# Tracked smoke exhaust robot

**Who needs it and why**
- Fire brigades clear smoke from tunnels, garages and plants where crews can't safely go.
- They want a radio-controlled, battery-driven tracked robot. It carries a ventilator driven by hose water, and raises sensors above itself.
- Brigades order one at a time, about 40 a year in all. Our own fitters build and repair each robot.

**Size and mass**
- At most 2.2 m long, 1.45 m wide and 1.7 m high, mast down.
- At most 870 kg.
- At least 170 mm clear under the belly, standing level.

**Driving**
- At least 1.2 m/s on the level; short ramps of 30 degrees.
- Drags two charged hoses, 3,250 N each, straight behind it.
- 48 V supply, 6 kW of drive power, 2.5 hours of mixed work per charge.

**Water and air**
- Takes the brigades' DN80 Machino hoses: female half on the feed, male half on the return.
- The pump gives 700 L/min at 10 bar at the robot; the circuit must hold 12 bar.
- The air jet can be set by hand from level to 14 degrees up.

**Sensors**
- Lifts 5 kg to at least 1.9 m above the floor within 40 s.

**Safety**
- Works in flammable gas: electrical equipment to IEC 60079.
- Fan guards to ISO 13857.
- One stop button ends all powered movement, and releasing it restarts nothing.
- A robot with a dead battery can still be rolled away.

**Environment and service**
- Smoke, spray, rubble and stones in the tracks.
- Battery and control electronics come out without taking off the ventilator.

---

## What the hoses and the slope ask

The hoses pull 6,500 N together. The belt's cords run 124 mm from the sprocket's axis, so each sprocket needs 6,500 / 2 × 0.124 = 403 N m. I estimate the mass at 890 kg. A 30 degree ramp then takes 890 × 9.81 × 0.5 = 4.4 kN, or 271 N m a side. These two cases size the drives; flat driving is light work.

Gas sets the second demand. A flameproof case must survive an explosion inside it, and I size for a test at 10 bar. That decides how large any sealed space may be.

## Five choices that fix the layout

| Question | Chosen | Alternative | Why it loses |
|---|---|---|---|
| Where is the flameproof wall? | Two cases, for battery and controls | The whole hull | 10 bar on the 804 × 1,722 mm bay is 1.4 MN on the deck; on the battery's 609 × 272 mm it is 166 kN |
| How high do the hoses pull? | 400 mm | 867 mm, at the pipes' upper ends | 6,500 × 0.867 = 5.6 kN m exceeds the weight's 5.2 about the last road wheel, so the nose lifts; at 400 mm it is 2.6 |
| What tensions the belt? | A soft and a stiff spring in line | One soft spring | Peak reverse pull would need over 120 mm of idler travel |
| What carries the fan's deck? | One column | Four corner posts | The covers would need long slots to slide out past the posts |
| What lifts the sensors? | A screw in a telescopic tube | A rope | A rope that breaks drops the head |

The battery stands behind the deck, 8 mm clear of the fan's frame, so it can be lifted straight up. The control box sits in the nose, under the front cover.

## Getting 403 N m to the belt

A 3 kW motor gives 9.55 N m. Through a 28:1 planetary reducer at 94% this is 250 N m, with 600 N m at peak. Full pull is therefore an overload, at reduced speed, and the brief sets no time limit on it. At 105 rpm the robot does 1.36 m/s.

- **Bearings:** the sprocket overhangs two 6210s. At peak the belt pulls 600 / 0.124 = 4.84 kN. With 1.4 kN of preload in each run, the sprocket carries 6.8 kN, and the outer bearing 6.8 × 103 / 42 = 16.7 kN, within its static rating of 23 kN.
- **Key:** on the 50 mm stub, 24 kN on 36 × 3.5 mm gives 190 MPa; normalised C45 yields at 305.
- **Brake:** 32 N m × 28 = 896 N m holds the ramp, which asks 271.

## A belt that stays on over rubble

Eight sprung arms let each wheel drop 16 mm and rise 46 mm. The end springs are stiffer, 180 against 77 N/mm, because they also bear belt pull and hose drag.

The front idler slides with its yoke. In reverse at peak, both belt runs pull it back: 4.84 × (0.99 + 0.45) = 7.0 kN. The soft spring, 41 N/mm, gives 2.0 kN and follows the arms. The stiff one is shut in at 424 × 17 = 7.2 kN, so that only a stone should move it. That 3% margin is less than a coil spring's tolerance, so each pack must be measured and shimmed to its force.

## Air, water and the raised head

The water motor takes 620 L/min at 10 bar and gives 6.6 kW at 3,000 rpm, or 21 N m. The mist nozzle adds 16 L/min. All water stays outside the hull; 12 bar stresses the 60.3 × 3 mm pipes to 1.2 × 54.3 / 6 = 11 MPa. A stay holds the down pipes 57 mm above the couplings, so one hose's pull bends its pipe to only 3,250 × 57 / 7,370 = 25 MPa, where 304 yields at about 200.

The fan tilts on two bushed pivots. A gas spring takes part of its weight, and a lever clamps a slotted stay; the slot's ends are the stops. The grille wire leaves slots of 6.8 mm, with the blades more than 35 mm behind.

The lift raises about 8 kg, or 78 N, and its motor gives 400 N. The Tr16 × 4 screw has a lead angle of 5.2 degrees. At a friction of 0.1 it holds by itself, though narrowly. Grease and shaking can undo that, so the lift motor has a spring-applied brake built in, explosion-protected like the motor. Even without friction the head turns the screw with only 78 × 0.004 / 6.28 = 0.05 N m, and the brake holds 0.4. It is fed from the motor's own leads, so it sets whenever the lift loses power.

## Made forty times a year

| Pieces | Material | Process, and what it asks |
|---|---|---|
| Hull | S235, rim S355 | Laser and brake, welded; one folded tub replaces four seams |
| Road arms | S355 | Laser, welded; bush seat bored afterwards |
| Hull pins, drive shafts, sprocket hubs | C45 | Turned; keyseats milled, keyways broached |
| Road wheels, rollers | 6061-T6 | Turned from billet |
| Flameproof cases | S355, lids 6061-T6 | 10 mm walls, welded; flange ground after welding |
| Cover shells | Aluminium 5052-H32, 2 mm | Laser and brake, straight folds only |
| Fan frame | S235 tube, 28 × 2 | Bent, the hoop also rolled; one 56 mm radius for all other bends in this tube |
| Shroud | HDPE | Rotationally moulded; 5 mm double wall, round corners |
| Blades | PA6-GF30 | Injection-moulded; seven alike justify one tool |
| Pipes, deck | Stainless 304 | Mandrel-bent; laser |
| Mast | 6063-T6, acetal and nylon guides | Sawn box section; milled guides |

Tracks, dampers, motors, reducers, brakes, valves, couplings and sensors are bought.

## Leads, hoses and the stop

Thirteen 135 Ah cells give 48 V and 6.5 kWh. Leads enter both cases through threaded sockets in fixed walls, so neither lid carries a lead. Inside the hull, leads that pass the battery follow the walls. The nose harness has a service loop, the sensor head a coiled lead, and two flexible hoses follow the tilt.

The stop button works a two-channel safety relay. It opens the contactor, applies the brakes, stops the lift and shuts the spring-return water valve. A reset is needed to restart. A 24 V socket on the stern frees the brakes of a dead robot.

## Building it and opening it again

1. Weld and coat the hull; fit drives, arms and tensioners.
2. Work the belts on with the idlers drawn back, then fit the side frames.
3. Lower in the closed battery, control box and mast.
4. Fit column, pipes and the cover's bridge round the mast, then deck and fan; pressure-test the water.
5. Fit the other covers and the side guards.

For service the front, middle and rear covers come off with the fan in place. The battery goes up and out sideways under the hoses, the control box out over the nose.

## Against the brief

The model below doesn't yet have the last 20 kg of weight savings or the certified equipment; both must be in before it is released.

| Target | Verdict |
|---|---|
| 2.2 × 1.45 × 1.7 m | Met: 1.99 m with the idler fully forward, 1.30 m over screw heads, 1.63 m with the fan tilted up |
| 870 kg | **Missed:** about 890 kg estimated; the flameproof cases are the main cause. Covers and side guards are aluminium, which dents sooner, but steel would add some 36 kg; a strength calculation must find the other 20 kg, and whatever the certified equipment adds, in the steel of hull and deck, as the cases need theirs at 10 bar |
| 170 mm belly clearance | Met: 194 mm under the hull; the arms beside the belts hang lower |
| 1.2 m/s | Met: 1.36 m/s without hoses; at their full pull the rated 6 kW gives 0.87 at most |
| 30 degree ramp | To be tested: 8% over rated torque, grip of 0.58 needed |
| 6,500 N pull | To be tested: 1.6 times rated torque, grip of 0.74, and 0.76 at 870 kg; by estimate the last arms just reach their bump stops and the first wheels lift. The makers must state how long motors and drivers bear this, and the buyer how long a haul lasts; if they fall short, stronger ones must go in. The rear end springs must be made stiffer |
| 48 V, 6 kW | Met: two 3 kW motors |
| 2.5 hours | To be tested: 3.2 hours at an assumed mean of 2 kW, about one at full power |
| DN80 couplings | Met: female half on the feed, male on the return |
| 700 L/min, 12 bar | Water use met at 636 L/min; pressure lost in the pipework, and the 12 bar, to be tested |
| Jet level to 14 degrees | Met: -3 to +16 |
| 5 kg to 1.9 m in 40 s | Met: 2.13 m in 34 s; guide play lets the head sway about 4 mm each way |
| IEC 60079 | **Missed so far:** radio, lamps, gas unit, limit switches and the sensors at nose and tail have no protection specified; the cases await their test. Each of these devices must give way to a type certified for the gas zone, which will cost and weigh more; until they are in and the cases have passed, the robot stays out of flammable gas |
| ISO 13857 | Met at the fan grilles: 6.8 mm slots need 20 mm to the blades and have over 35 |
| Stop, no restart | Met by the circuit, to be proved at commissioning; the fan has no brake and coasts to rest |
| Dead robot rolls | To be tested: an outside 24 V supply frees the brakes, but the drag through the reducers isn't known |
| Smoke, spray, rubble, stones | To be tested: hatches, wheels and drives are sealed and the idler recoils 12 mm, but the largest stone that this lets through is still to be worked out; the buyer must say how hot the smoke gets, as the shroud is HDPE |
| Service under the fan | Met, but the battery needs a lifting arm that reaches in under the hoses, or the hoses unscrewed |
| 40 a year | Only shroud and blades need moulds; not costed |

design.py (build123d, millimetres) builds the pieces and their assembly, and ends with product, the parts list, where each made piece names the folder of its shop programs. Its other words: bodies: what moves as one, the first standing still; joins: how the copies of a body hold; joints: a tree, each at 0 in the pose drawn; stops: copies that meet at the end of a range; loops: pins that close a linkage; couples: gears, screws, belts and cables; followers: pushed along until they touch; springs: their two ends; cables: drawn only; order: each copy with the way it comes from, and how far; show: about six seconds of the product at work; yearly: how many are made in a year; spec: the ratings, loads, sizes and flows of such a product; drives: what moves each axis; tools: tool points with their payload. Part 1 of 6:

FILE: design.py
"""Tracked smoke exhaust robot: a battery crawler that carries a water-driven ventilator and a sensor mast."""
import math
from collections import defaultdict, namedtuple

from build123d import *

# The nose points to -y. Side +1 is +x, the robot's left.

# ---- Hull
HULL_HALF, SIDE_T, TUB_T, TUB_BEND = 410, 8, 4, 6
FLOOR_Z, HULL_TOP, RIM_T = 194, 590, 8
NOSE_Y, CHIN_Z, CHIN_Y = -880, 388, -730
STERN_Y, HEEL_Z, HEEL_Y = 850, 330, 760
BAY_HALF, BAY_FLOOR, BAY_TOP = HULL_HALF - SIDE_T, FLOOR_Z + TUB_T, HULL_TOP - RIM_T
HULL_LINE = [(NOSE_Y, BAY_TOP), (NOSE_Y, CHIN_Z), (CHIN_Y, FLOOR_Z), (HEEL_Y, FLOOR_Z), (STERN_Y, HEEL_Z), (STERN_Y, BAY_TOP)]
HATCH_W, LID_T = 730, 4
HATCHES = {"Hatch": (-835, -475, 3), "Battery hatch": (-230, 300, 4), "Drive hatch": (560, 805, 2)}  # front edge, rear edge, and the screws' pitches between them
SEAL_W, LID_BOLT_OUT, LID_LAP, LID_PITCHES = 11, 23, 40, 5  # from a hatch's edge, and the screws' pitches across the hull
GASKET_T, LID_GAP = 6, 4  # the sponge is squeezed by a third
LID_TOP = HULL_TOP + LID_GAP + LID_T
BULKHEAD_Y, BULKHEAD_T, WEB_T = (-350, 336), 4, 6
CABLE_WAY, CABLE_WAY_R, CABLE_WAY_X, CABLE_WAY_Z = (368, 78), 12, 209, 531
RAIL, RAIL_T = (80, 200), 12
TOW_Z, TOW_T = 380, 20  # the eyes pull in line with the hull sides
FRONT_EYE = (-560, 560)  # with the tow eyes, the four points that a crane lifts by
CABLE_SHELF, CABLE_SHELF_Y, CABLE_SHELF_Z = (46, 41, 2), (-405, 505), 619  # width, leg, thickness; it ends ahead of the drives' lid
PANEL_X, PANEL_Z = {"isolator": -310, "charge": -90, "release": 90, "vent": 310}, 542  # the fittings on the stern

# ---- Cover, by its inner skin
COVER_T, COVER_BEND, COVER_MID = 2, 4, -10
COVER_FRONT, COVER_HEM, COVER_ROOF = -888, 577, 790
NOSE_HALF, NOSE_CORNER_Z, BROW_HALF, BROW_Z = 428, 653, 310, 680
ROOF_HALF, ROOF_FRONT, SHOULDER_HALF, SHOULDER_Y = 387, -580, 480, -680
COVER_BACK, ROOF_BACK = 2 * COVER_MID - COVER_FRONT, 2 * COVER_MID - ROOF_FRONT
SLOPE = math.degrees(math.atan2(COVER_ROOF - BROW_Z, ROOF_FRONT - COVER_FRONT))
LAMP_X, LAMP_Z, POD_R, POD_RISE, POD_ARC = 243, 681, 57, 5.5, 176
POD_Z = BROW_Z + COVER_T / math.cos(math.radians(SLOPE))
BEZEL_D, BEZEL_WINDOW, LAMP_THREAD, LAMP_FLOOR = 92, 60, 84, 22
LED_PITCH, LAMP_BOARD_D, LAMP_BOARD_BOLTS = 25, 72, [(-30, 0), (30, 0)]
SENSOR_PITCH, SENSOR_Z = 102, 643
SEAM_Y, SEAM_GAP, REST_X, REST = -300, 1, 325, (40, 40, 6)
BRIDGE_Y = (366, 490)  # the one shell that stays on, round the mast and the risers
MIDDLE_Y = (SEAM_Y + BRIDGE_Y[0]) / 2
FRONT_POSTS, MIDDLE_POSTS, BRIDGE_POSTS, REAR_POSTS = ([(x, y) for x in (-370, 370) for y in rows] for rows in ((-415, -325), (SEAM_Y + 14, BRIDGE_Y[0] - 14), (390, 455), (505,)))
POSTS, POST_FLATS, POST_THREAD = FRONT_POSTS + MIDDLE_POSTS + BRIDGE_POSTS + REAR_POSTS, 19, 22
SEAM_STRIP, SEAM_BOLTS = (50, 590, 6), [(-13, y) for y in (-60, 100, 260)]  # from the middle shells' centre
BAND_PAD, BAND_BOLTS, BAND_BOLT_Z = (50, 24), [(-14, 0), (14, 0)], 595
ANTENNAS = [(x, 530) for x in (-300, -100, 0, 100, 300)]
STOP_X, STOP_Y = -265, 640

# ---- Track: stock rubber belt 150 x 60 on steel links
TRACK_X, TRACK_W, TRACK_LINKS = 525, 150, 66
CARCASS, LUG_H, CORD_DEPTH = 18, 20, 9
WINDOW, HORN_H, HORN_SPAN = (34, 24), 22, (13, 27)
WHEEL_R, WHEEL_W, WHEEL_GAP, WHEEL_DISH = 95, 126, 58, 17
WHEEL_Z = WHEEL_R + CARCASS + LUG_H
STATIONS = [(-640, 1), (-215, 1), (215, -1), (640, -1)]  # each road wheel's y, and the way to its pivot
IDLER = (-757, 367)
ROLLER_R, ROLLER_Y, TOP_RUN = 58, (-420, 300), 509
SPROCKET_TEETH, SPROCKET_ROOT, SPROCKET_TIP, SPROCKET_T = 13, 115, 134, 20
SPROCKET = (700, TOP_RUN - SPROCKET_ROOT)

# ---- Suspension, measured from the road wheel's centre
ARM_X, ARM_T, ARM_SWING = 425, 15, (-7, 17)  # drawn at ride height: the wheel drops 16 and rises 46, so the robot sits 26% into its travel
ARM_PIVOT, ARM_EYE, ARM_ANCHOR = (140, 112), (45, 112), (105, 312)
PIVOT_D, BOSS_D, BOSS_X, BUSH = 30, 48, (420, 500), (34, 26, 42, 2)
STUB_D, STUB_L, SPANNER_FLATS, FLATS_L = 20, 32, 36, 30
BEARING_6205, BEARING_6210, BEARING_6201 = (25, 52, 15), (50, 90, 20), (12, 32, 10)
BEARING_SPAN, SEAT_PRESS, CENTRE_HOLE = 74, 0.02, (5, 4.33)
BEARING_X = (TRACK_X - BEARING_SPAN / 2, TRACK_X + BEARING_SPAN / 2)
WHEEL_PRESS, WHEEL_SEAL = 0.04, (32, 52, 7)  # a P7 seat in aluminium grips to over 80 C; the bearings are 2RS with C3 play
DAMPER_X, EYE_W, EYE_BORE, SEAT_OFFSET, SEAT_THREAD = 476, 20, 20, 29, 42
SEAT_SET = 36  # from the upper eye to the spring; the seat has thread left for 8 up and 14 down
DAMPER_L = math.dist(ARM_EYE, ARM_ANCHOR)
ROAD_SPRING, END_SPRING = (10, 66, 7.5, 163.5), (12, 70, 6, 157.5)  # wire, outside, coils, free length: 77 and 180 N/mm; their 1.5 and 2.5 kN are the load at rest; the ends are ground
SPRING_FITTED, SPRING_SEAT_D = DAMPER_L - SEAT_OFFSET - SEAT_SET, END_SPRING[1]
FRAME_X, FRAME_T = 604, 6
FRAME_WINDOWS, FRAME_WINDOW_Z = [(-510, -240), (-155, -60), (10, 255), (290, 535)], (280, 410)

# ---- Track tensioner, measured rearward from the idler's axle
# Two springs in line. The soft one takes up the 51 of belt that both end arms free at full bump; at rest its seat stands 1 short of the guide tube.
# The stiff one is shut in on that tube at 7.2 kN, over the 7.0 kN that the peak pull in reverse puts on the idler, so only a stone moves it.
TAKE_UP, SET_GAP, RECOIL = 36, 1, 12
LET_OFF, BELT_WEAR = 30, 10  # the seat's nut lets the idler back to lift the horns over it, or sets it forward as the belt grows
YOKE_X, YOKE_L, YOKE_H, YOKE_T, YOKE_BRIDGE_T = (ARM_X + 0.5, FRAME_X - 0.5), 120, 56, 12, 20
IDLER_SHOE, SHOE_PLAY, AXLE_PRESS = (40, 36, 8), 0.4, 0.02
SHOE_WAY = (-IDLER_SHOE[0] / 2 - TAKE_UP - BELT_WEAR, IDLER_SHOE[0] / 2 + LET_OFF)
GIB, GIB_LAP, GIB_PLAY, GIB_BOLT_U, GIB_BOLT_Z = (40, 20, 96), 10, 0.5, (-30, 30), 44  # flat bar and its length; its lip laps the yoke's inner leg
GIB_Z, BED_HALF, BED_END = YOKE_H / 2 - GIB_LAP + GIB[0] / 2, 62, 140
GIB_REBATE = (GIB_LAP + GIB_PLAY, YOKE_X[0] - ARM_X + YOKE_T + GIB_PLAY)
GIB_BOLTS = [(u, way * GIB_BOLT_Z) for u in GIB_BOLT_U for way in (-1, 1)]
TENSION_SPRING, TENSION_FITTED = (7.5, 57, 6.5, 131), 82  # 41 N/mm: 1.4 kN in the belt, and 0.4 at full bump
RECOIL_SPRING, RECOIL_FITTED = (16, 80, 6, 179), 162  # 424 N/mm: 7.2 kN, and 12.3 at its stop
ROD_D, ROD_AT, ROD_L, ROD_THREAD = 20, 102, 420, 200
TENSION_SEAT, TENSION_SEAT_AT = (58, ROD_D + 1, 8), 287
GUIDE_TUBE_D, GUIDE_JOURNAL, GUIDE_THREAD, GUIDE_BUSH, GUIDE_NUT = 40, 30, 15, (34, 20), (44, 11)  # bush and nut: outside, length
RECOIL_SEAT = (RECOIL_SPRING[1], GUIDE_TUBE_D + 0.3, 8)
JACK_H, JACK_T, JACK_BOLTS, JACK_THREAD = 70, 25, (-22, 22), 32
TENSION_AT = TENSION_SEAT_AT + TENSION_SEAT[2]
RECOIL_AT = TENSION_AT + TENSION_FITTED + RECOIL_SEAT[2]
JACK_AT = RECOIL_AT + RECOIL_FITTED
GUIDE_AT, GUIDE_END = TENSION_AT + SET_GAP, JACK_AT + JACK_T + GUIDE_NUT[1] + 2
GUIDE_L, GUIDE_SHOULDER = GUIDE_END - GUIDE_AT, JACK_AT - RECOIL - GUIDE_AT
JACK_HOLES = [(IDLER[0] + JACK_AT + JACK_T / 2, IDLER[1] + z) for z in JACK_BOLTS]

# ---- Side guards
GUARD_X, GUARD_T, GUARD_RIM, GUARD_MID = 649, 2, 28, -25
GUARD_LINE = [(815, 472), (838, 372), (715, 195)]  # corners of one end, from its middle
GUARD_CORNER, GUARD_SPLIT = 40, 0.55
GUARD_BOLTS = [(y, z) for y in (-620, -25, 570) for z in (340, 430)]

# ---- Track drive, measured outward from the hull side
DRIVE_HOLE, DRIVE_FLANGE_D, DRIVE_FLANGE_T, DRIVE_BOLT_R, DRIVE_BOLTS = 200, 250, 14, 113, 8
HOUSING_BACK, HOUSING_NOSE, DRIVE_BEARINGS, SEAL_AT = -12, 88, (2, 44), 69
SHAFT_PRESS = 0.01  # a k6 seat for the 6210s' inner rings, which turn under the load
SEAL_LAND_D, SEAL_LAND, LABYRINTH_GAP = 70, (68.5, 81), 1
HUB_SEAT, HUB_END, HUB_PILOT, HUB_BOLT_R, HUB_BOLTS = TRACK_X - HULL_HALF - SPROCKET_T / 2, 140, 80, 59, 6
HUB_SPIGOT = HUB_PILOT - 0.06
HUB_KEY, STUB_KEY, MOTOR_KEY, BRAKE_KEY = (14, 9, 56), (14, 9, 50), (8, 7, 32), (6, 6, 20)  # DIN 6885
HUB_KEY_AT, STUB_KEY_AT, SHAFT_STUB, STUB_END = 104, -33, 50, -62
REDUCER_L, REDUCER_BOLT_R, REDUCER_RATIO, DRIVE_PILOT = 130, 87, 28, 110
MOTOR_L, MOTOR_D, MOTOR_SQUARE, MOTOR_BOLT_R, BRAKE_L, BRAKE_BOLT_R = 170, 150, 142, 82.5, 54.9, 66
MOTOR_BOX_X, MOTOR_CABLE_RISE = 205, 83

# ---- Battery and control box
# Both cases are flameproof, and sized for a test at 10 bar: lid and flange meet in a machined, greased metal face, drawn shut by M10 screws of class 10.9.
# Every lead enters by a threaded socket in a fixed wall, so the case is wired open and its bare lid lifts off.
Case = namedtuple("Case", "length width height base_t lid_t pitches screw_l facing socket_z")  # inside; the screws' pitches along and across; the way in y that its sockets face
BATTERY, CONTROL = Case(609, 272, 235, 12, 19, (12, 5), 30, -1, 180), Case(580, 215, 110, 12, 14, (10, 4), 25, 1, 62)
CASE_WALL, CASE_BEND, FLAME_PATH, CASE_FLANGE_T, CASE_BOLT_OUT = 10, 20, 34, 14.5, 16
CASE_BASE_L, CASE_BASE_OUT, CASE_FEET = 720, 16, [(x, y) for x in (-347, 347) for y in (-85, 85)]
BATTERY_Y, BATTERY_Z = 122, BAY_FLOOR + RAIL_T  # wholly behind the deck and the fan's frame, so that it lifts straight up
CONTROL_Y, CONTROL_Z = -686, 440
PLUGS = {"Signal socket": (25, 12, "Signal plug"), "Power socket": (32, 15, "Power plug"), "Motor socket": (36, 25, "Motor plug"), "Relief valve": (32, 26, "Vent hose tail")}  # thread, cable or hose, what screws on
SOCKET_TAIL, SOCKET_HEAD, SOCKET_NOSE, PLUG_L = 16, 8, 14, 56  # no socket stands out past the flange
CELL, CELLS, CELL_GAP, CELL_POLES, CELL_Y, POLE_H = (45, 174, 200), 13, 1.4, 124, 44, 5
CELL_PITCH, LINER_T, TERMINAL_COVER, LINK_T = CELL[0] + CELL_GAP, 1, (606, 196, 2), 3
STACK_L = CELLS * CELL_PITCH - CELL_GAP
PAD_H, PAD_T, PAD_GAP, END_PAD_T, SEPARATOR_T, TOP_PAD_T, DIVIDER_T = 160, 7, 5, 5, 2, 3, 4  # the pads are drawn free, and squeezed by about 30%
DIVIDER_GAP = 1.5  # from each end of the divider to the case's bent walls
CLAMP_BAR, CLAMP_BAR_Y = (562, 16, 30), (-26, 26)
LUG_REACH, LUG_BARREL, LUG_TURNS = 40, 16, (-115, -125)
BAY_Y, FUSE_X, CHARGE_FUSE_X, CONTACTOR_X, CHARGE_RELAY_X, BMS_X = -94, 200, 120, 50, -37, -182
FUSE_POST, CONTACTOR_POST, CHARGE_POST = 32, 18, 13
FUSE_BOLTS, CONTACTOR_BOLTS, BMS_BOLTS = [(-52, 0), (52, 0)], [(-42, 0), (42, 0)], [(-102, 0), (102, 0)]
CHARGE_FUSE_BOLTS, CHARGE_RELAY_BOLTS = [(0, -28), (0, 28)], [(-28, 0), (28, 0)]
BATTERY_UNITS = {"Main fuse": (FUSE_X, FUSE_BOLTS), "Charge fuse": (CHARGE_FUSE_X, CHARGE_FUSE_BOLTS), "Contactor": (CONTACTOR_X, CONTACTOR_BOLTS),
                 "Charge relay": (CHARGE_RELAY_X, CHARGE_RELAY_BOLTS), "Battery manager": (BMS_X, BMS_BOLTS)}
BMS_POSTS = {"cells": (-80, 0), "minus": (-45, 0), "data": (-5, 0), "supply": (30, 0), "charge": (70, 0), "fuse": (87, -22), "coil": (87, 22), "relay": (50, 22), "sense": (12, 22)}
BATTERY_PLUGS = {"minus": ("Power socket", BMS_X + BMS_POSTS["minus"][0]), "signal": ("Signal socket", -160), "charge": ("Signal socket", -85),  # piece, x
                 "plus": ("Power socket", CONTACTOR_X - CONTACTOR_POST), "vent": ("Relief valve", 250)}
DRIVER_X, DRIVER_BOLTS = 215, [(x, y) for x in (-60, 60) for y in (-92, 92)]
DRIVER_POST_X, DRIVER_POST_Y = 48, {"motor": 62, "plus": 15, "minus": -25, "bus": -65}
CONVERTER_AT, CONVERTER_BOLTS, CONVERTER_POSTS = (50, -62), [(-66, 0), (66, 0)], {"plus": (40, 20), "minus": (40, 0), "out": (-30, -20)}
RELAY_AT, RELAY_BOLTS, RELAY_POST = (-88, -20), [(0, -64), (0, 64)], (0, 40)
CONTROL_UNITS = [("Motor driver", (DRIVER_X, 0), DRIVER_BOLTS), ("Motor driver", (-DRIVER_X, 0), DRIVER_BOLTS), ("Converter", CONVERTER_AT, CONVERTER_BOLTS), ("Safety relay", RELAY_AT, RELAY_BOLTS)]
BOARD, BOARD_T, BOARD_AT, BOARD_LIFT = (160, 110), 1.6, (50, 40), 12
BOARD_BOLTS = [(x, y) for x in (-75, 0, 75) for y in (-50, 50)]
BOARD_PLUGS = {"supply": (-20, -38), "stern": (-45, 40), "cover": (0, 40), "signal": (45, 40), "left": (-70, 0), "right": (70, 0), "relay": (56, 20)}  # the board lies turned end for end
CONTROL_PLUGS = {"right": ("Motor socket", -DRIVER_X), "minus": ("Power socket", -135), "signal": ("Signal socket", -70), "cover": ("Signal socket", 0), "stern": ("Signal socket", 70),
                 "plus": ("Power socket", 135), "left": ("Motor socket", DRIVER_X)}
JUNCTION_X, JUNCTION_Y, JUNCTION_BOLTS, HARNESS, STERN_JUNCTION_Z = -200, -365, [(-90, 0), (90, 0)], (-100, -390), 420
ISOLATOR, WALL_LANE = (96, 72, 80), 379

# ---- Deck
DECK_Y, DECK, DECK_T, DECK_TOP = -350, (714, 570), 5, 826
RIB_H, RIB_PITCH, RIBS, RIB_INSET, CROSS_RIB_Y = 18, 64, 7, 23, (-220, -60, 60)
COLUMN_D, COLUMN_WALL, COLUMN_FOOT, COLUMN_FOOT_T, COLUMN_CAP_T = 88.9, 5, 160, 10, 20
COLUMN_BOLTS = [(x, y) for x in (-62, 62) for y in (-62, 62)]
DECK_BOLTS = [(x, y) for x in (-19, 19) for y in (-19, 19)]
FOOT_D, FOOT_H, FOOT_STUD = 50, 30, 18

# ---- Fan frame
TUBE_D, TUBE_WALL, TUBE_BEND = 28, 2, 56
FAN_Z, HOOP_Y, HOOP_R, HOOP_LEAN, HANDLE_Z = 1210, -640, 341, 27, 1529
HANDLE_Y, HANDLE_END, FRAME_HALF, BACK_Y, BACK_LOW = -530, 168, 342, -357, 1025
BASE_Z, BASE_FRONT, BASE_END, BASE_KNEE, BASE_WAIST, BASE_BACK = 880, -610, 234, -440, (236, -290), -70
FEET = [(s * x, y) for s in (-1, 1) for x, y in ((252, BASE_FRONT), (BASE_WAIST[0], -160))]
BRACE_D, BRACE_LINE = 22, [(110, 1255), (200, 1255), (324, 1436)]
TILT, TILT_RANGE, AXLE_D, AXLE_L = (-205, 957), (-3, 16), 20, 730
CHEEK_X, LUG_T, TILT_BUSH = 219, 10, (23, 11.5, 30, 1.5)
STAY_X, STAY_T, STAY_FOOT, STAY_CLAMP = -284, 5, (-352, 922), (-305, 1035)
LINING_T, STAY_LUG_T = 2, 12
STAY_SEAT = STAY_X + STAY_T + LINING_T
GAS_X, GAS_LUG_T, GAS_FOOT, GAS_HEAD, GAS_RISE = 339, 6, (-478, 915), (-392, 1100), 11
STRUT_Z, STRUT = 1270, (20, 30)
END_PLUG, SADDLE_WASHER = (3, 10), (TUBE_D, 9)  # head and shank; outside and height
BUFFER_Y, BUFFER_TAB_T, BUFFER_Z = -425, 6, 1512
BLOCK_X, BUFFER_BLOCK, BLOCK_STUDS = 307, (38, 50, 25), [(0, -12), (0, 12)]
BUFFER_X, BUFFER, BUFFER_STUD = 243, (25, 20), 15
HOOP_BOLT, HOOP_TAB_T, PLUG_T, HOOP_SLEEVE = (-596, 950), 6, 12, (12, 1.5, TUBE_D + 3)

# ---- Fan
SHROUD_Y, SHROUD_L, SHROUD_WALL, SHROUD_WAIST = -622, 150, 5, 72
SHROUD_LINE = [(291, 0), (317, 0), (326, 28), (330, SHROUD_WAIST), (328, SHROUD_L), (297, SHROUD_L), (288, SHROUD_WAIST)]  # radius, depth
CREST_ROWS = [(8, 128, 316), (40, 146, 330), (SHROUD_WAIST, 150, 333), (SHROUD_L, 148, 331)]  # depth, half width, height
CREST_VENT = (8, 35)  # diameter and depth of the mould's vent hole in the crest
RIM_R, RIM_W, RIM_RING_T, RIM_BOLT_R, RIM_BOLTS = 292, 7, 3, 301, 6
RING_R, RING_T, RING_BOLT_R = (284, 324), 4, 312
RING_Y = SHROUD_Y + SHROUD_L
GRILLE_RIBS, RIB_D, RIB_L = 14, 4, 213
GRILLE_HUB_R, WIRE_D, WIRE_START, WIRE_TURNS = 103, 2.5, 107, 20
REAR_RIB_D, INNER_RING_R, INNER_STAY_D, INNER_STAY_ANGLES = 5, (100, 116), 10, (45, 135, 270)
WIRE_PITCH, WIRE_END_PITCH = 9.3, 3
RING_BOLT_ANGLES = [half + k * 720 / GRILLE_RIBS for half in (0, 180) for k in (-1, 0, 1)]
CASING_R, CASING_T, CASING_L, CASING_NOTCH = 284, 1.5, 140, (5, 4.5)
CAP_D, CAP_BORE, CAP_H, CAP_BOLT_R, CAP_PLATE_T = 178, 140, 16, 79, 2
CAP_ANGLES = [90 + 180 / GRILLE_RIBS + 120 * k for k in range(3)]
BLADES, BLADE_R, HUB_R, TANG_T, TANG_BOLT_R = 7, 279, 93, 5, (58, 80)
BLADE_ROWS = [(95, 64, 0, 4.7), (112, 64, 26, 5.2), (140, 64, 39, 5.4), (210, 63, 35, 4.4), (286, 62, 30, 3)]  # radius, width, pitch angle, thickness
IMPELLER_Y, FAN_SHAFT, FAN_HUB = SHROUD_Y + SHROUD_WAIST, 24, (-30, 20)
PLATE_T, PLATE_HALF, TURBINE_L, TURBINE_D = 8, 110, 95, 196
TURBINE_Y = BACK_Y - PLATE_T / 2
TURBINE_BOLTS = [(x, y) for x in (-45, 45) for y in (-70, 70)]
MOTOR_GUARD, MOTOR_GUARD_R = (204, 88, 2), 62
PORT_X, MIST_TAP, NOZZLE = 46, (0, -62), (84, -92)

# ---- Water pipes
PIPE_D, PIPE_WALL, PIPE_BEND, PIPE_X, PIPE_Z = 60.3, 3, 92, 180, 640
RISER_Y, RISER_TOP, SADDLE_Y, SADDLE_T, SADDLE_W, SADDLE_BOLTS = 412, 825, 510, 4, 108, [(-41, -30), (41, -30)]
G2, G2_PITCH, G2_L, NIPPLE_L = 59.6, 2.309, 20, 42  # ISO 228 G2
BRACKET_T, DOUBLER_T, BRACKET, BRACKET_Z, PIPE_STAY_Z = 12, 12, (450, 144), 432, 457
BRACKET_BOLTS = [(x, BRACKET_Z + z) for x in (-120, 0, 120) for z in (-52, 52)]
PIPE_END, ELBOW_R, COUPLING_Z = 854, 51, 400
DOWN_Y = PIPE_END + ELBOW_R
VALVE_L, TAIL_Y, HOSE_D, TAIL_L = 90, 1056, 50, 70
VALVE_Z = RISER_TOP + NIPPLE_L
HOSE_Z = VALVE_Z + VALVE_L + TAIL_L - 10

# ---- Sensor mast
MAST_Y, MAST_LOW, MAST_STROKE = 425, 1326, 807
ROOF_GLANDS = {"head": (75, MAST_Y), "limit": (-90, MAST_Y), "valve": (-262, RISER_Y + 60)}
MAST_OUTER, MAST_INNER, MAST_WALL, MAST_FOOT_Z, MAST_TOP = 80, 60, 3, 242, 1314
MAST_FLANGE, MAST_FLANGE_T, MAST_BOLTS = (250, 150), 10, [(x, y) for x in (-105, 0, 105) for y in (-61, 61)]
FOOT_T, FOOT_SPIGOT, SHOE_Z, SHOE_H, SHOE_SPIGOT, GUIDE_H, GUIDE_LIP = 5, 20, 285, 25, 30, 40, 4
SPIGOT_PLAY, SLIDE_PLAY = 0.6, 1  # both take up the scatter of extruded tube
STEADY_BORE, STEADY_H, STEADY_CHAMFER, STEADY_GAP = 10, 12, 2, 3  # the gap is left over the shoe at the top of the stroke
JOURNAL_PLAY, STEADY_END_PLAY = 0.1, 0.3
WIPER_T, LIFT_STOP, KEEPER_T, KEEPER_BOLTS = 2, (30, 20, 6), 3, [(-26, 0), (26, 0)]
GEAR_MODULE, GEAR_TEETH, GEAR_W, GEAR_BACKLASH, GEAR_Z = 2, 35, 10, 0.15, 226
GEAR_CENTRES, SCREW_LEAD = GEAR_MODULE * GEAR_TEETH, 4
LIFT_MOTOR_BOLTS = [(x, y) for x in (-11.3, 11.3) for y in (-11.3, 11.3)]
LIFT_MOTOR_L = 144  # with the brake at its tail
NUT_BOLTS = [(x, y) for x in (-12.5, 12.5) for y in (-12.5, 12.5)]
PLATFORM, PLATFORM_T, MAST_CAP_T = (170, 150), 6, 8
PLATFORM_BOLTS = [(x, y) for x in (-16, 16) for y in (-16, 16)]
GAS_UNIT, GAS_BOLTS, CAMERA_BOLTS = (150, 120, 70), [(x, y) for x in (-62, 62) for y in (-45, 45)], [(-40, 0), (40, 0)]
SUNK_HEAD = 2.24  # ISO 10642: the head is this many diameters across
TARGET_D, TARGET_L = 6, 16  # the countersunk screw whose head the limit switches sense
LIMIT_Z = (SHOE_Z + SHOE_H / 2, SHOE_Z + SHOE_H / 2 + MAST_STROKE)

# ---- Standard parts
CAP_HEADS = {3: (5.5, 2.5), 4: (7, 3), 5: (8.5, 4), 6: (10, 5), 8: (13, 6), 10: (16, 8), 12: (18, 10)}  # ISO 4762: head, key
BUTTON_HEADS = {4: (7.6, 2.2, 2.5), 5: (9.5, 2.75, 3), 6: (10.5, 3.3, 4), 8: (14, 4.4, 5)}  # ISO 7380: head, height, key
HEXAGONS = {6: (10, 4, 5.2), 10: (16, 6.4, 8.4), 12: (18, 7.5, 10.8), 16: (24, 10, 14.8), 20: (30, 12.5, 18)}  # flats, head, nut
LOCK_NUTS = {6: 7, 10: 11.4, 20: 24}
PANEL_NUTS = {12: (15, 3), 16: (22, 4), 22: (27, 5), 30: (36, 5)}  # flats, height
GLANDS = {12: (15, 18, 6), 20: (24, 24, 12)}  # flats, height, cable
WASHERS = {10: (20, 10.5, 2)}  # ISO 7089: outside, bore, thickness
CIRCLIPS = {10: (9.6, 1, 13.2), 12: (11.5, 1, 15.4), 20: (19, 1.2, 26), 25: (23.9, 1.2, 30)}  # DIN 471: groove, thickness, outside
CLEAR = {3: 3.4, 4: 4.5, 5: 5.5, 6: 6.6, 8: 9, 10: 11, 12: 13.5, 16: 17.5}
PITCH = {3: 0.5, 4: 0.7, 5: 0.8, 6: 1, 8: 1.25, 10: 1.5, 12: 1.75, 16: 2, 20: 2.5}

UP = (Align.CENTER, Align.CENTER, Align.MIN)
X, Y, Z = Vector(1, 0, 0), Vector(0, 1, 0), Vector(0, 0, 1)


# ======================================================================== Helpers
def polar(radius, angle):
    return radius * math.cos(math.radians(angle)), radius * math.sin(math.radians(angle))


def circle_of(radius, count, start=0):
    return [polar(radius, start + 360 * k / count) for k in range(count)]


def round_edge(width, length, across, along):
    """Evenly spaced points on a rectangle's edge."""
    return [(width * (i / across - 0.5), length * (j / along - 0.5))
            for i in range(across + 1) for j in range(along + 1) if i in (0, across) or j in (0, along)]


def shifted(points, x=0, y=0):
    return [(a + x, b + y) for a, b in points]


def at(origin, z=Z, x=None):
    """A place whose z axis points along z; its y axis points up, where it can."""
    z = Vector(z).normalized()
    return Plane(origin, x or (X if abs(z.Z) > 0.999 else Z.cross(z)), z).location


def outline(points, radius=0, plane=Plane.XY):
    """A sketch through the points, with its corners rounded."""
    with BuildSketch(plane) as sketch:
        with BuildLine():
            FilletPolyline(*points, radius=radius, close=True) if radius else Polyline(*points, close=True)
        make_face()
    return sketch.sketch


def half_section(points):
    """The sketch that a turned piece is revolved from: (diameter, z) in order."""
    return outline([(d / 2, z) for d, z in points], plane=Plane.XZ)


def holes(points, d):
    """Round holes in the open sketch."""
    with Locations(*points):
        Circle(d / 2, mode=Mode.SUBTRACT)


def rod(d, z0, z1, points=((0, 0),), mode=Mode.ADD):
    """Cylinders along z in the open part."""
    with Locations(*[(x, y, min(z0, z1)) for x, y in points]):
        Cylinder(d / 2, abs(z1 - z0), align=UP, mode=mode)


def bore(d, z0, z1, points=((0, 0),)):
    rod(d, z0, z1, points, Mode.SUBTRACT)


def cross_rod(d, start, way, length, mode=Mode.ADD):
    with Locations(at(start, way)):
        Cylinder(d / 2, length, align=UP, mode=mode)


def block(width, length, z0, z1, centre=(0, 0), radius=0, mode=Mode.ADD):
    with BuildSketch(Plane.XY.offset(z0)) as sketch:
        with Locations(centre):
            RectangleRounded(width, length, radius) if radius else Rectangle(width, length)
    extrude(sketch.sketch, z1 - z0, dir=Z, mode=mode)


def hexagon(flats, z0, z1, mode=Mode.ADD):
    with BuildSketch(Plane.XY.offset(z0)) as sketch:
        RegularPolygon(flats / 2, 6, major_radius=False)
    extrude(sketch.sketch, z1 - z0, dir=Z, mode=mode)


def keyseat(key, d, z):
    """A round-ended seat in the +x side of a shaft along z."""
    width, height, length = key
    with BuildSketch(Plane.YZ.offset(d / 2 - key_depth(key))) as sketch:
        with Locations((0, z)):
            SlotOverall(length, width, rotation=90)
    extrude(sketch.sketch, height, mode=Mode.SUBTRACT)


def key_depth(key):
    return {6: 3.5, 7: 4, 9: 5.5}[key[1]]


def keyway_top(key, d):
    return d / 2 - key_depth(key) + key[1] + 0.3


def keyway(key, d, z0, z1):
    top = keyway_top(key, d)
    block(top, key[0], z0, z1, (top / 2, 0), mode=Mode.SUBTRACT)


def strip(points, thickness, radius):
    """The section of a bent sheet whose outer face follows the points; the metal lies to their left."""
    with BuildSketch() as sketch:
        with BuildLine():
            outer = FilletPolyline(*points, radius=radius + thickness)
            corners = [Vector(*p) for p in points]
            lefts = [Z.cross(b - a).normalized() for a, b in zip(corners, corners[1:])]
            inner = [c + (a + b) * (thickness / (1 + a.dot(b))) for c, a, b in zip(corners, [lefts[0], *lefts], [*lefts, lefts[-1]])]
            FilletPolyline(*inner, radius=radius)
            Line(corners[0], inner[0])
            Line(corners[-1], inner[-1])
        make_face()
    return sketch.sketch


def tube_section(path, d, wall=0):
    with BuildSketch(Plane(path @ 0, z_dir=path % 0)) as sketch:
        Circle(d / 2)
        if wall:
            Circle(d / 2 - wall, mode=Mode.SUBTRACT)
    return sketch.sketch


def centre_line(corners, radii):
    """Straights and arcs through corner points in space."""
    corners = [Vector(*p) for p in corners]
    edges, here = [], corners[0]
    for before, corner, after, radius in zip(corners, corners[1:], corners[2:], radii):
        a, b = (corner - before).normalized(), (after - corner).normalized()
        setback = radius * math.tan(math.radians(a.get_angle(b)) / 2)
        if (corner - a * setback - here).length > 1e-6:
            edges.append(Edge.make_line(here, corner - a * setback))
        here = corner + b * setback
        edges.append(Edge.make_tangent_arc(corner - a * setback, a, here))
    return edges + [Edge.make_line(here, corners[-1])]


def tilted(point, angle):
    """Where a point (y, z) of the cradle lies when the fan is raised by the angle."""
    offset = Vector(point[0] - TILT[0], point[1] - TILT[1]).rotate(Axis.Z, -angle)
    return TILT[0] + offset.X, TILT[1] + offset.Y


def station_point(station, offset):
    y, way = station
    return y + way * offset[0], WHEEL_Z + offset[1]


PIVOTS = [station_point(s, ARM_PIVOT) for s in STATIONS]
ANCHORS = [station_point(s, ARM_ANCHOR) for s in STATIONS]
ROLLERS = [(y, TOP_RUN - ROLLER_R) for y in ROLLER_Y]
SWUNG_EYES = [Vector(*ARM_PIVOT) + (Vector(*ARM_EYE) - Vector(*ARM_PIVOT)).rotate(Axis.Z, -angle) for angle in ARM_SWING]
DAMPER_STROKE = [DAMPER_L - (Vector(*ARM_ANCHOR) - eye).length for eye in SWUNG_EYES]  # out and in
GAS_L = math.dist(GAS_FOOT, GAS_HEAD)


# ======================================================================== Hull
def make_hull_tub():
    """Nose, chin, floor and stern in one folded plate; z runs across the hull."""
    with BuildPart() as tub:
        extrude(strip(HULL_LINE, TUB_T, TUB_BEND), BAY_HALF, both=True)
        for x, z, d in [*[(x, PANEL_Z, 30.5) for x in PANEL_X.values()], *[(x, z, CLEAR[12]) for x, z in BRACKET_BOLTS]]:
            cross_rod(d, (STERN_Y, z, x), -X, TUB_T, Mode.SUBTRACT)
    return tub.part


def make_hull_side():
    with BuildPart() as side:
        with BuildSketch() as plan:
            Polygon(*HULL_LINE, align=None)
            fillet(plan.vertices().filter_by(lambda v: v.Y < BAY_TOP - 1), TUB_BEND + TUB_T)
            holes([SPROCKET], DRIVE_HOLE)
            holes(shifted(circle_of(DRIVE_BOLT_R, DRIVE_BOLTS, 22.5), *SPROCKET), 8)
            holes(PIVOTS + ANCHORS + ROLLERS, STUB_D + 0.3)
            holes(JACK_HOLES + shifted(GIB_BOLTS, *IDLER), CLEAR[12])
        extrude(amount=SIDE_T)
    return side.part


def hatch_middle(hatch):
    return sum(HATCHES[hatch][:2]) / 2


def hatch_size(hatch, margin=0):
    front, back, _ = HATCHES[hatch]
    return HATCH_W + 2 * margin, back - front + 2 * margin


def hatch_bolts(hatch):
    return round_edge(*hatch_size(hatch, LID_BOLT_OUT), LID_PITCHES, HATCHES[hatch][2])


def make_hull_rim():
    """The deck of the hull, with three hatches"""
    with BuildPart() as rim:
        with BuildSketch():
            with Locations((0, (NOSE_Y + STERN_Y) / 2)):
                Rectangle(2 * HULL_HALF, STERN_Y - NOSE_Y)
            for hatch in HATCHES:
                with Locations((0, hatch_middle(hatch))):
                    RectangleRounded(*hatch_size(hatch), 10, mode=Mode.SUBTRACT)
                holes(shifted(hatch_bolts(hatch), 0, hatch_middle(hatch)), 8)
            with Locations((15, MAST_Y)):
                RectangleRounded(210, MAST_OUTER + 12, 8, mode=Mode.SUBTRACT)
            holes(shifted(MAST_BOLTS, 0, MAST_Y), 8)
            holes([p for s in (-1, 1) for p in shifted(SADDLE_BOLTS, s * PIPE_X, SADDLE_Y)], 8)
            holes(shifted(COLUMN_BOLTS, 0, DECK_Y) + POSTS, 8)
            holes([p for s in (-1, 1) for p in shifted(JUNCTION_BOLTS, s * JUNCTION_X, JUNCTION_Y)], 6)
            holes([HARNESS], 20)
        extrude(amount=RIM_T)
    return rim.part


def make_bulkhead():
    """With cable windows above and lightening holes below"""
    with BuildPart() as bulkhead:
        with BuildSketch():
            with Locations((0, (BAY_FLOOR + BAY_TOP) / 2)):
                Rectangle(2 * BAY_HALF, BAY_TOP - BAY_FLOOR)
            with Locations((-CABLE_WAY_X, CABLE_WAY_Z), (CABLE_WAY_X, CABLE_WAY_Z)):
                RectangleRounded(*CABLE_WAY, CABLE_WAY_R, mode=Mode.SUBTRACT)
            holes([(x, 290) for x in (-280, -100, 100, 280)], 125)
            holes(shifted(JUNCTION_BOLTS, JUNCTION_X, STERN_JUNCTION_Z), CLEAR[6])
        extrude(amount=BULKHEAD_T)
    return bulkhead.part


def make_column_web():
    """Takes the fan's pitching from the deck's column down to the floor"""
    with BuildPart() as web:
        extrude(outline([(0, BAY_FLOOR), (45, BAY_FLOOR), (COLUMN_FOOT / 2, BAY_TOP), (0, BAY_TOP)]), WEB_T)
    return web.part


def make_case_rail():
    """Carries the battery or the control box"""
    with BuildPart() as rail:
        with BuildSketch():
            with Locations((BAY_HALF - RAIL[0] / 2, 0)):
                Rectangle(*RAIL)
            holes([p for p in CASE_FEET if p[0] > 0], 8)
        extrude(amount=RAIL_T)
    return rail.part


def make_tow_eye():
    with BuildPart() as eye:
        with BuildSketch() as plan:
            Polygon((0, -42), (95, -35), (95, 35), (0, 42), align=None)
            fillet(plan.vertices().group_by(Axis.X)[-1], 32)
            holes([(58, 0)], 32)
        extrude(amount=TOW_T)
    return eye.part


def make_cable_shelf():
    """Carries the leads under a skirt, and shields them from what the track throws up"""
    width, leg, thickness = CABLE_SHELF
    with BuildPart() as shelf:
        extrude(strip([(width, 0), (0, 0), (0, -leg)], thickness, thickness), (CABLE_SHELF_Y[1] - CABLE_SHELF_Y[0]) / 2, both=True)
    return shelf.part


def make_stern_doubler():
    """Takes the pipe bracket's bolts"""
    with BuildPart() as doubler:
        with BuildSketch():
            RectangleRounded(410, BRACKET[1], 12)
            holes(shifted(BRACKET_BOLTS, 0, -BRACKET_Z), 12)
        extrude(amount=DOUBLER_T)
    return doubler.part


def make_hatch_lid(hatch):
    """The battery's slides out sideways over a cable shelf, the drives' under the water pipes"""
    with BuildPart() as lid:
        with BuildSketch():
            RectangleRounded(*hatch_size(hatch, LID_LAP), 17)
            holes(hatch_bolts(hatch), CLEAR[8])
        extrude(amount=LID_T)
    return lid.part


def flat_frame(outside, inside, thickness, bolts=(), hole=0):
    with BuildPart() as frame:
        with BuildSketch():
            RectangleRounded(*outside)
            RectangleRounded(*inside, mode=Mode.SUBTRACT)
            if bolts:
                holes(bolts, hole)
        extrude(amount=thickness)
    return frame.part


def make_hatch_gasket(hatch):
    """Closed-cell sponge, drawn free"""
    return flat_frame((*hatch_size(hatch, SEAL_W), 10), (*hatch_size(hatch), 10), GASKET_T)


def make_hatch_spacer(hatch):
    """The lid's screws clamp it solid, so it sets the gasket's squeeze; it leaves the gasket room to spread"""
    return flat_frame((*hatch_size(hatch, LID_LAP), 17), (*hatch_size(hatch, SEAL_W + 2), 12), LID_GAP, hatch_bolts(hatch), CLEAR[8])


# ======================================================================== Running gear
def belt_spans():
    """The belt's inner face, clockwise from the sprocket's top: (centre, radius, angle onto the wheel, angle off it)."""
    wheels = [(SPROCKET, SPROCKET_ROOT), ((STATIONS[-1][0], WHEEL_Z), WHEEL_R), ((STATIONS[0][0], WHEEL_Z), WHEEL_R), (IDLER, WHEEL_R), (ROLLERS[0], ROLLER_R)]
    normals = [math.degrees(math.atan2(b[1] - a[1], b[0] - a[0]) + math.acos((ra - rb) / math.dist(a, b)))
               for (a, ra), (b, rb) in zip(wheels, wheels[1:] + wheels[:1])]
    return [(Vector(*c), r, on, on - (on - off) % 360) for (c, r), on, off in zip(wheels, normals[-1:] + normals, normals)]


def belt_line(depth):
    """The closed line at a depth outside the belt's inner face."""
    arcs = [[c + Vector(*polar(r + depth, a)) for a in (on, (on + off) / 2, off)] for c, r, on, off in belt_spans()]
    return [edge for arc, following in zip(arcs, arcs[1:] + arcs[:1]) for edge in (Edge.make_three_point_arc(*arc), Edge.make_line(arc[-1], following[0]))]


def belt_places(phase):
    """One place for each link, on the cord line: x along the belt, z outward."""
    edges = belt_line(CORD_DEPTH)
    pitch, places = sum(e.length for e in edges) / TRACK_LINKS, []
    for link in range(TRACK_LINKS):
        run = (link + phase) * pitch
        for edge in edges:
            if run <= edge.length:
                along = edge % (run / edge.length)
                places.append(at(edge @ (run / edge.length), Z.cross(along), along))
                break
            run -= edge.length
    return places


def tread_block(side):
    """A stepped block with a spur on its flank."""
    inner, edge, root = WINDOW[1] / 2 + 2, TRACK_W / 2, CARCASS - CORD_DEPTH
    with BuildPart() as lug:
        for height, grow in ((root - 4, 6), (root + LUG_H, 0)):
            plan = [(-13 - grow, inner + 5 - grow * 0.8), (11 + grow, inner + 5 - grow * 0.8), (11 + grow, 27 - grow / 3), (19 + grow, 29 - grow / 3), (19 + grow, 38 + grow / 3),
                    (11 + grow, 41 + grow / 3), (9 + grow, edge), (-6 - grow, edge), (-6 - grow, 50 + grow / 2), (-13 - grow, 45 + grow / 2)]
            with BuildSketch(Plane.XY.offset(height)):
                Polygon(*[(x, side * y) for x, y in plan[::side]], align=None)
        loft(ruled=True)
    return lug.part


def guide_horn(side):
    with BuildPart() as horn:
        for height, length, outer in ((1 - CORD_DEPTH, 26, HORN_SPAN[1]), (-CORD_DEPTH - HORN_H, 12, HORN_SPAN[1] - 5)):
            with BuildSketch(Plane.XY.offset(height)):
                with Locations((0, side * (HORN_SPAN[0] + outer) / 2)):
                    Rectangle(length, outer - HORN_SPAN[0])
        loft(ruled=True)
    return horn.part


def make_track():
    """Two staggered rows of blocks beside the sprocket windows; z runs across the belt."""
    blocks, horns = {s: tread_block(s) for s in (-1, 1)}, [guide_horn(s) for s in (-1, 1)]
    with BuildPart() as track:
        extrude(Face(Wire(belt_line(CARCASS)), [Wire(belt_line(0))]), TRACK_W / 2, both=True)
        with Locations(*belt_places(0)):
            Box(*WINDOW, CARCASS + 8, mode=Mode.SUBTRACT)
        add([place * blocks[side] for side, phase in ((1, 0.25), (-1, 0.75)) for place in belt_places(phase)]
            + [place * horn for place in belt_places(0.5) for horn in horns])
        split(bisect_by=Plane.ZX)  # the blocks flatten on the floor
    return track.part


def twin_wheel_section(radius, waist, dish):
    """Two rims that straddle the guide horns, with a seat for a 6205 bearing and its seal behind each dish."""
    rim, gap, floor, seat = WHEEL_W / 2, WHEEL_GAP / 2, WHEEL_W / 2 - WHEEL_DISH, BEARING_6205[1] - WHEEL_PRESS
    shoulder = BEARING_SPAN / 2 - BEARING_6205[2]
    half = [(waist, gap), (2 * radius, gap), (2 * radius, rim - 2), (2 * radius - 4, rim), (dish + 4, rim), (dish, rim - 2), (dish, floor),
            (seat + 2, floor), (seat, floor - 1), (seat, shoulder), (45, shoulder)]
    return half_section(half + [(d, -z) for d, z in half[::-1]])


def make_road_wheel():
    """Also serves as the idler"""
    with BuildPart() as wheel:
        revolve(twin_wheel_section(WHEEL_R, 84, 164), Axis.Z)
    return wheel.part


def make_return_roller():
    with BuildPart() as roller:
        revolve(twin_wheel_section(ROLLER_R, 66, 92), Axis.Z)
    return roller.part


def clip_end(d, z, centred=False):
    """A shaft's end beyond a DIN 471 groove that begins at z."""
    groove, thickness, _ = CIRCLIPS[round(d)]
    return [(d, z), (groove, z), (groove, z + thickness + 0.1), (d, z + thickness + 0.1), (d, z + 4), (d - 2, z + 5),
            *([(CENTRE_HOLE[0], z + 5), (0, z + 5 - CENTRE_HOLE[1])] if centred else [(0, z + 5)])]


def wheel_seat(origin):
    """The end of an axle that carries a seal, and two 6205 bearings about the track's middle."""
    start = BEARING_X[0] - origin
    return [(WHEEL_SEAL[0], start - 1), (WHEEL_SEAL[0] - 1, start), (BEARING_6205[0], start), *clip_end(BEARING_6205[0], start + BEARING_SPAN + 0.1, centred=True)]


def axle_sleeve(length):
    with BuildPart() as sleeve:
        outside, inside = WHEEL_SEAL[0], BEARING_6205[0] + 0.2
        revolve(half_section([(inside + 1, 0), (outside - 1, 0), (outside, 0.5), (outside, length - 0.5), (outside - 1, length), (inside + 1, length), (inside, length - 0.5), (inside, 0.5)]), Axis.Z)
    return sleeve.part


def make_wheel_spacer():
    """Between the inner rings, so that no fitting force passes through the balls"""
    return axle_sleeve(BEARING_SPAN - 2 * BEARING_6205[2])


def hull_stub():
    """The M20 end of a pin that passes through the hull side."""
    return [(0, -STUB_L), (STUB_D - 4, -STUB_L), (STUB_D, 2 - STUB_L), (STUB_D, 0)]


def spanner_flats():
    """On the collar of the open pin; a spanner holds it there against its lock nut."""
    for way in (-1, 1):
        block(SPANNER_FLATS, 10, 0, FLATS_L, (0, way * (SPANNER_FLATS / 2 + 5)), mode=Mode.SUBTRACT)


def make_wheel_axle():
    """Welded into a road arm"""
    with BuildPart() as axle:
        revolve(half_section([(0, -ARM_T), (27.7, -ARM_T), (29.7, 1 - ARM_T), (29.7, 0), (40, 0), (40, 16), (WHEEL_SEAL[0], 26), *wheel_seat(ARM_X + ARM_T)]), Axis.Z)
    return axle.part


def make_roller_axle():
    with BuildPart() as axle:
        revolve(half_section([*hull_stub(), (42, 0), (42, 16), (WHEEL_SEAL[0], 28), *wheel_seat(HULL_HALF)]), Axis.Z)
        spanner_flats()
    return axle.part


def make_pivot_pin():
    collar, end, journal = BOSS_X[0] - BUSH[3] - HULL_HALF - 0.2, FRAME_X - HULL_HALF, PIVOT_D - 0.06
    with BuildPart() as pin:
        revolve(half_section([*hull_stub(), (44, 0), (44, collar), (journal, collar), (journal, end - 1.5), (journal - 3, end), (0, end)]), Axis.Z)
        bore(10, end - 25, end)
        spanner_flats()
    return pin.part

def make_anchor_pin():
    """Carries a damper's upper eye"""
    collar, end, journal = DAMPER_X - EYE_W / 2 - 0.3 - HULL_HALF, FRAME_X - HULL_HALF, EYE_BORE - 0.08
    with BuildPart() as pin:
        revolve(half_section([*hull_stub(), (40, 0), (40, 14), (28, 26), (28, collar), (journal, collar), (journal, end - 1), (journal - 2, end), (0, end)]), Axis.Z)
        bore(10, end - 25, end)
        spanner_flats()
    return pin.part


def make_damper_pin():
    """Welded into a road arm"""
    collar = DAMPER_X - EYE_W / 2 - 0.3 - ARM_X - ARM_T
    with BuildPart() as pin:
        revolve(half_section([(0, -ARM_T), (20.7, -ARM_T), (22.7, 1 - ARM_T), (22.7, 0), (29, 0), (29, collar), (EYE_BORE - 0.08, collar),
                              *clip_end(EYE_BORE - 0.08, collar + EYE_W + 0.6)]), Axis.Z)
    return pin.part


def make_road_arm():
    """A three-cornered arm about the wheel's centre"""
    with BuildPart() as arm:
        with BuildSketch():
            with Locations((0, 0)):
                Circle(31)
            with Locations(ARM_PIVOT):
                Circle(40)
            with Locations(ARM_EYE):
                Circle(27)
            add(outline(hull_of([((0, 0), 31), (ARM_PIVOT, 40), (ARM_EYE, 27)])))
            holes([(0, 0)], 30)
            holes([ARM_PIVOT], BOSS_D + 0.3)
            holes([ARM_EYE], 23)
        extrude(amount=ARM_T)
    return arm.part


def hull_of(discs):
    """The ends of the outer tangents round discs that are listed anticlockwise."""
    points = []
    for (a, ra), (b, rb) in zip(discs, discs[1:] + discs[:1]):
        normal = math.degrees(math.atan2(b[1] - a[1], b[0] - a[0]) - math.acos((ra - rb) / math.dist(a, b)))
        points += shifted([polar(ra, normal)], *a) + shifted([polar(rb, normal)], *b)
    return points


def arm_boss(stock):
    """stock: what is left in the bush seat, to be bored once the arm is welded on."""
    length, seat, lead = BOSS_X[1] - BOSS_X[0], BUSH[0] - stock, 0.8 + stock / 2
    with BuildPart() as boss:
        revolve(half_section([(BUSH[0] + 1.6, 0), (BOSS_D - 2, 0), (BOSS_D, 1), (BOSS_D, length - 1), (BOSS_D - 2, length),
                              (BUSH[0] + 1.6, length), (seat, length - lead), (seat, lead)]), Axis.Z)
    return boss.part


def make_arm_boss():
    return arm_boss(0)


PIVOT_SLEEVE = (38, 3.5, FRAME_X - BOSS_X[1] - BUSH[3] - 0.4)  # outside, wall, length
ANCHOR_SLEEVE = (25, 2, FRAME_X - DAMPER_X - EYE_W / 2 - 0.5)
GUARD_POST = (16, 3, GUARD_X - GUARD_T - FRAME_X - FRAME_T)
COLUMN_TUBE = (COLUMN_D, COLUMN_WALL, DECK_TOP - DECK_T - COLUMN_CAP_T - HULL_TOP - COLUMN_FOOT_T)


def sawn_tube(d, wall, length):
    with BuildPart() as tube:
        with BuildSketch():
            Circle(d / 2)
            Circle(d / 2 - wall, mode=Mode.SUBTRACT)
        extrude(amount=length)
    return tube.part


def make_pivot_sleeve():
    """Keeps a road arm on its pin"""
    return sawn_tube(*PIVOT_SLEEVE)


def make_anchor_sleeve():
    """Keeps a damper on its pin"""
    return sawn_tube(*ANCHOR_SLEEVE)


def coil_spring(spring, fitted):
    return sawn_tube(spring[1], spring[0], fitted)


def make_road_spring():
    """On the middle stations"""
    return coil_spring(ROAD_SPRING, SPRING_FITTED)


def make_end_spring():
    """On the end stations, which also bear the belt's pull and the hoses' drag"""
    return coil_spring(END_SPRING, SPRING_FITTED)


def make_spring_seat():
    """A pin spanner screws it along the damper to set the ride height"""
    with BuildPart() as seat:
        revolve(half_section([(SEAT_THREAD + 1, 0), (SPRING_SEAT_D + 1, 0), (SPRING_SEAT_D + 2, 0.5), (SPRING_SEAT_D + 2, 8), (SPRING_SEAT_D - 2, 10),
                              (SEAT_THREAD + 1, 10), (SEAT_THREAD, 9.5), (SEAT_THREAD, 0.5)]), Axis.Z)
        side_holes(4, SPRING_SEAT_D + 2, 4, 6)
    return seat.part


def shoe_way(lead=0):
    """The window that an idler's shoe slides in, about the idler's axle; lead carries it on forward."""
    front, back, half = SHOE_WAY[0] - lead, SHOE_WAY[1], (IDLER_SHOE[1] + SHOE_PLAY) / 2
    return outline([(front, -half), (back, -half), (back, half), (front, half)], 2)


def make_slider_bed():
    """Guides the idler's inner shoe, carries the gibs and backs the yoke's leg; its open end sheds mud; x points to the rear"""
    front, waist, tail = SHOE_WAY[0] - 6, GIB[2] / 2, YOKE_H / 2
    with BuildPart() as bed:
        with BuildSketch():
            Polygon((front, -IDLER_SHOE[1]), (front + 20, -BED_HALF), (waist, -BED_HALF), (BED_END, -tail), (BED_END, tail), (waist, BED_HALF), (front, BED_HALF), align=None)
            add(shoe_way(10), mode=Mode.SUBTRACT)
            holes(GIB_BOLTS, CLEAR[12])
        extrude(amount=ARM_X - HULL_HALF)
    return bed.part


def make_slider_gib():
    """Its greased lip holds the yoke to the bed, so that the hull takes an outward load on the idler; it lies on its -y face, and z runs along it"""
    (width, thickness, length), (lip, depth) = GIB, GIB_REBATE
    with BuildPart() as gib:
        block(width, thickness, -length / 2, length / 2)
        block(lip, depth, -length / 2, length / 2, ((lip - width) / 2, (depth - thickness) / 2), mode=Mode.SUBTRACT)
        for u in GIB_BOLT_U:
            cross_rod(12, (GIB_BOLT_Z - GIB_Z, -thickness / 2, u), Y, thickness, Mode.SUBTRACT)
    return gib.part


def make_idler_slider():
    """One leg of the yoke that holds the idler's axle at both ends"""
    return weld_lug(YOKE_L, YOKE_H, BEARING_6205[0] - AXLE_PRESS, YOKE_T)


YOKE_MID, YOKE_GAP = sum(YOKE_X) / 2, YOKE_X[1] - YOKE_X[0] - 2 * YOKE_T
IDLER_CLIP = YOKE_GAP / 2 + YOKE_T + IDLER_SHOE[2] + 0.1


def make_yoke_bridge():
    """Joins the legs, and takes the rod in line with the belt"""
    with BuildPart() as bridge:
        block(YOKE_GAP, YOKE_H, 0, YOKE_BRIDGE_T, (YOKE_MID - TRACK_X, 0))
        bore(ROD_D, 0, YOKE_BRIDGE_T)
    return bridge.part


def make_idler_axle():
    """Held at both ends, without a shoulder to notch it"""
    plain, centred = (clip_end(BEARING_6205[0], IDLER_CLIP, centre) for centre in (False, True))
    with BuildPart() as axle:
        revolve(half_section([(d, -z) for d, z in plain[::-1]] + centred), Axis.Z)
    return axle.part


def make_inner_idler_sleeve():
    """Places the idler in its yoke, and carries a seal"""
    return axle_sleeve(BEARING_X[0] - YOKE_X[0] - YOKE_T - 0.1)


def make_outer_idler_sleeve():
    return axle_sleeve(YOKE_X[1] - YOKE_T - BEARING_X[1] - 0.1)


def make_idler_shoe():
    with BuildPart() as shoe:
        block(*IDLER_SHOE[:2], 0, IDLER_SHOE[2], radius=4)
        bore(BEARING_6205[0] - AXLE_PRESS, 0, IDLER_SHOE[2])
    return shoe.part


def make_tension_seat():
    return flat_washer(*TENSION_SEAT)


def make_tension_spring():
    return coil_spring(TENSION_SPRING, TENSION_FITTED)


def make_tension_rod():
    """Threaded from z = 0 for the yoke and two nuts; its plain end slides in the greased guide tube"""
    with BuildPart() as tie:
        rod(ROD_D, 0, ROD_L)
        chamfer(tie.edges().filter_by(GeomType.CIRCLE), 1.5)
    return tie.part


def make_recoil_spring():
    return coil_spring(RECOIL_SPRING, RECOIL_FITTED)


def make_recoil_seat():
    """Welded on the guide tube, between the two springs"""
    return flat_washer(*RECOIL_SEAT)


def make_guide_tube():
    """Slides in the jack block, behind which its nut shuts the recoil spring in; its nose meets the tension seat, and its shoulder ends the recoil"""
    inside = ROD_D + 1
    with BuildPart() as tube:
        revolve(half_section([(inside, 0), (GUIDE_TUBE_D, 0), (GUIDE_TUBE_D, GUIDE_SHOULDER), (GUIDE_JOURNAL, GUIDE_SHOULDER), (GUIDE_JOURNAL, GUIDE_L - 1), (GUIDE_JOURNAL - 2, GUIDE_L), (inside, GUIDE_L)]), Axis.Z)
    return tube.part
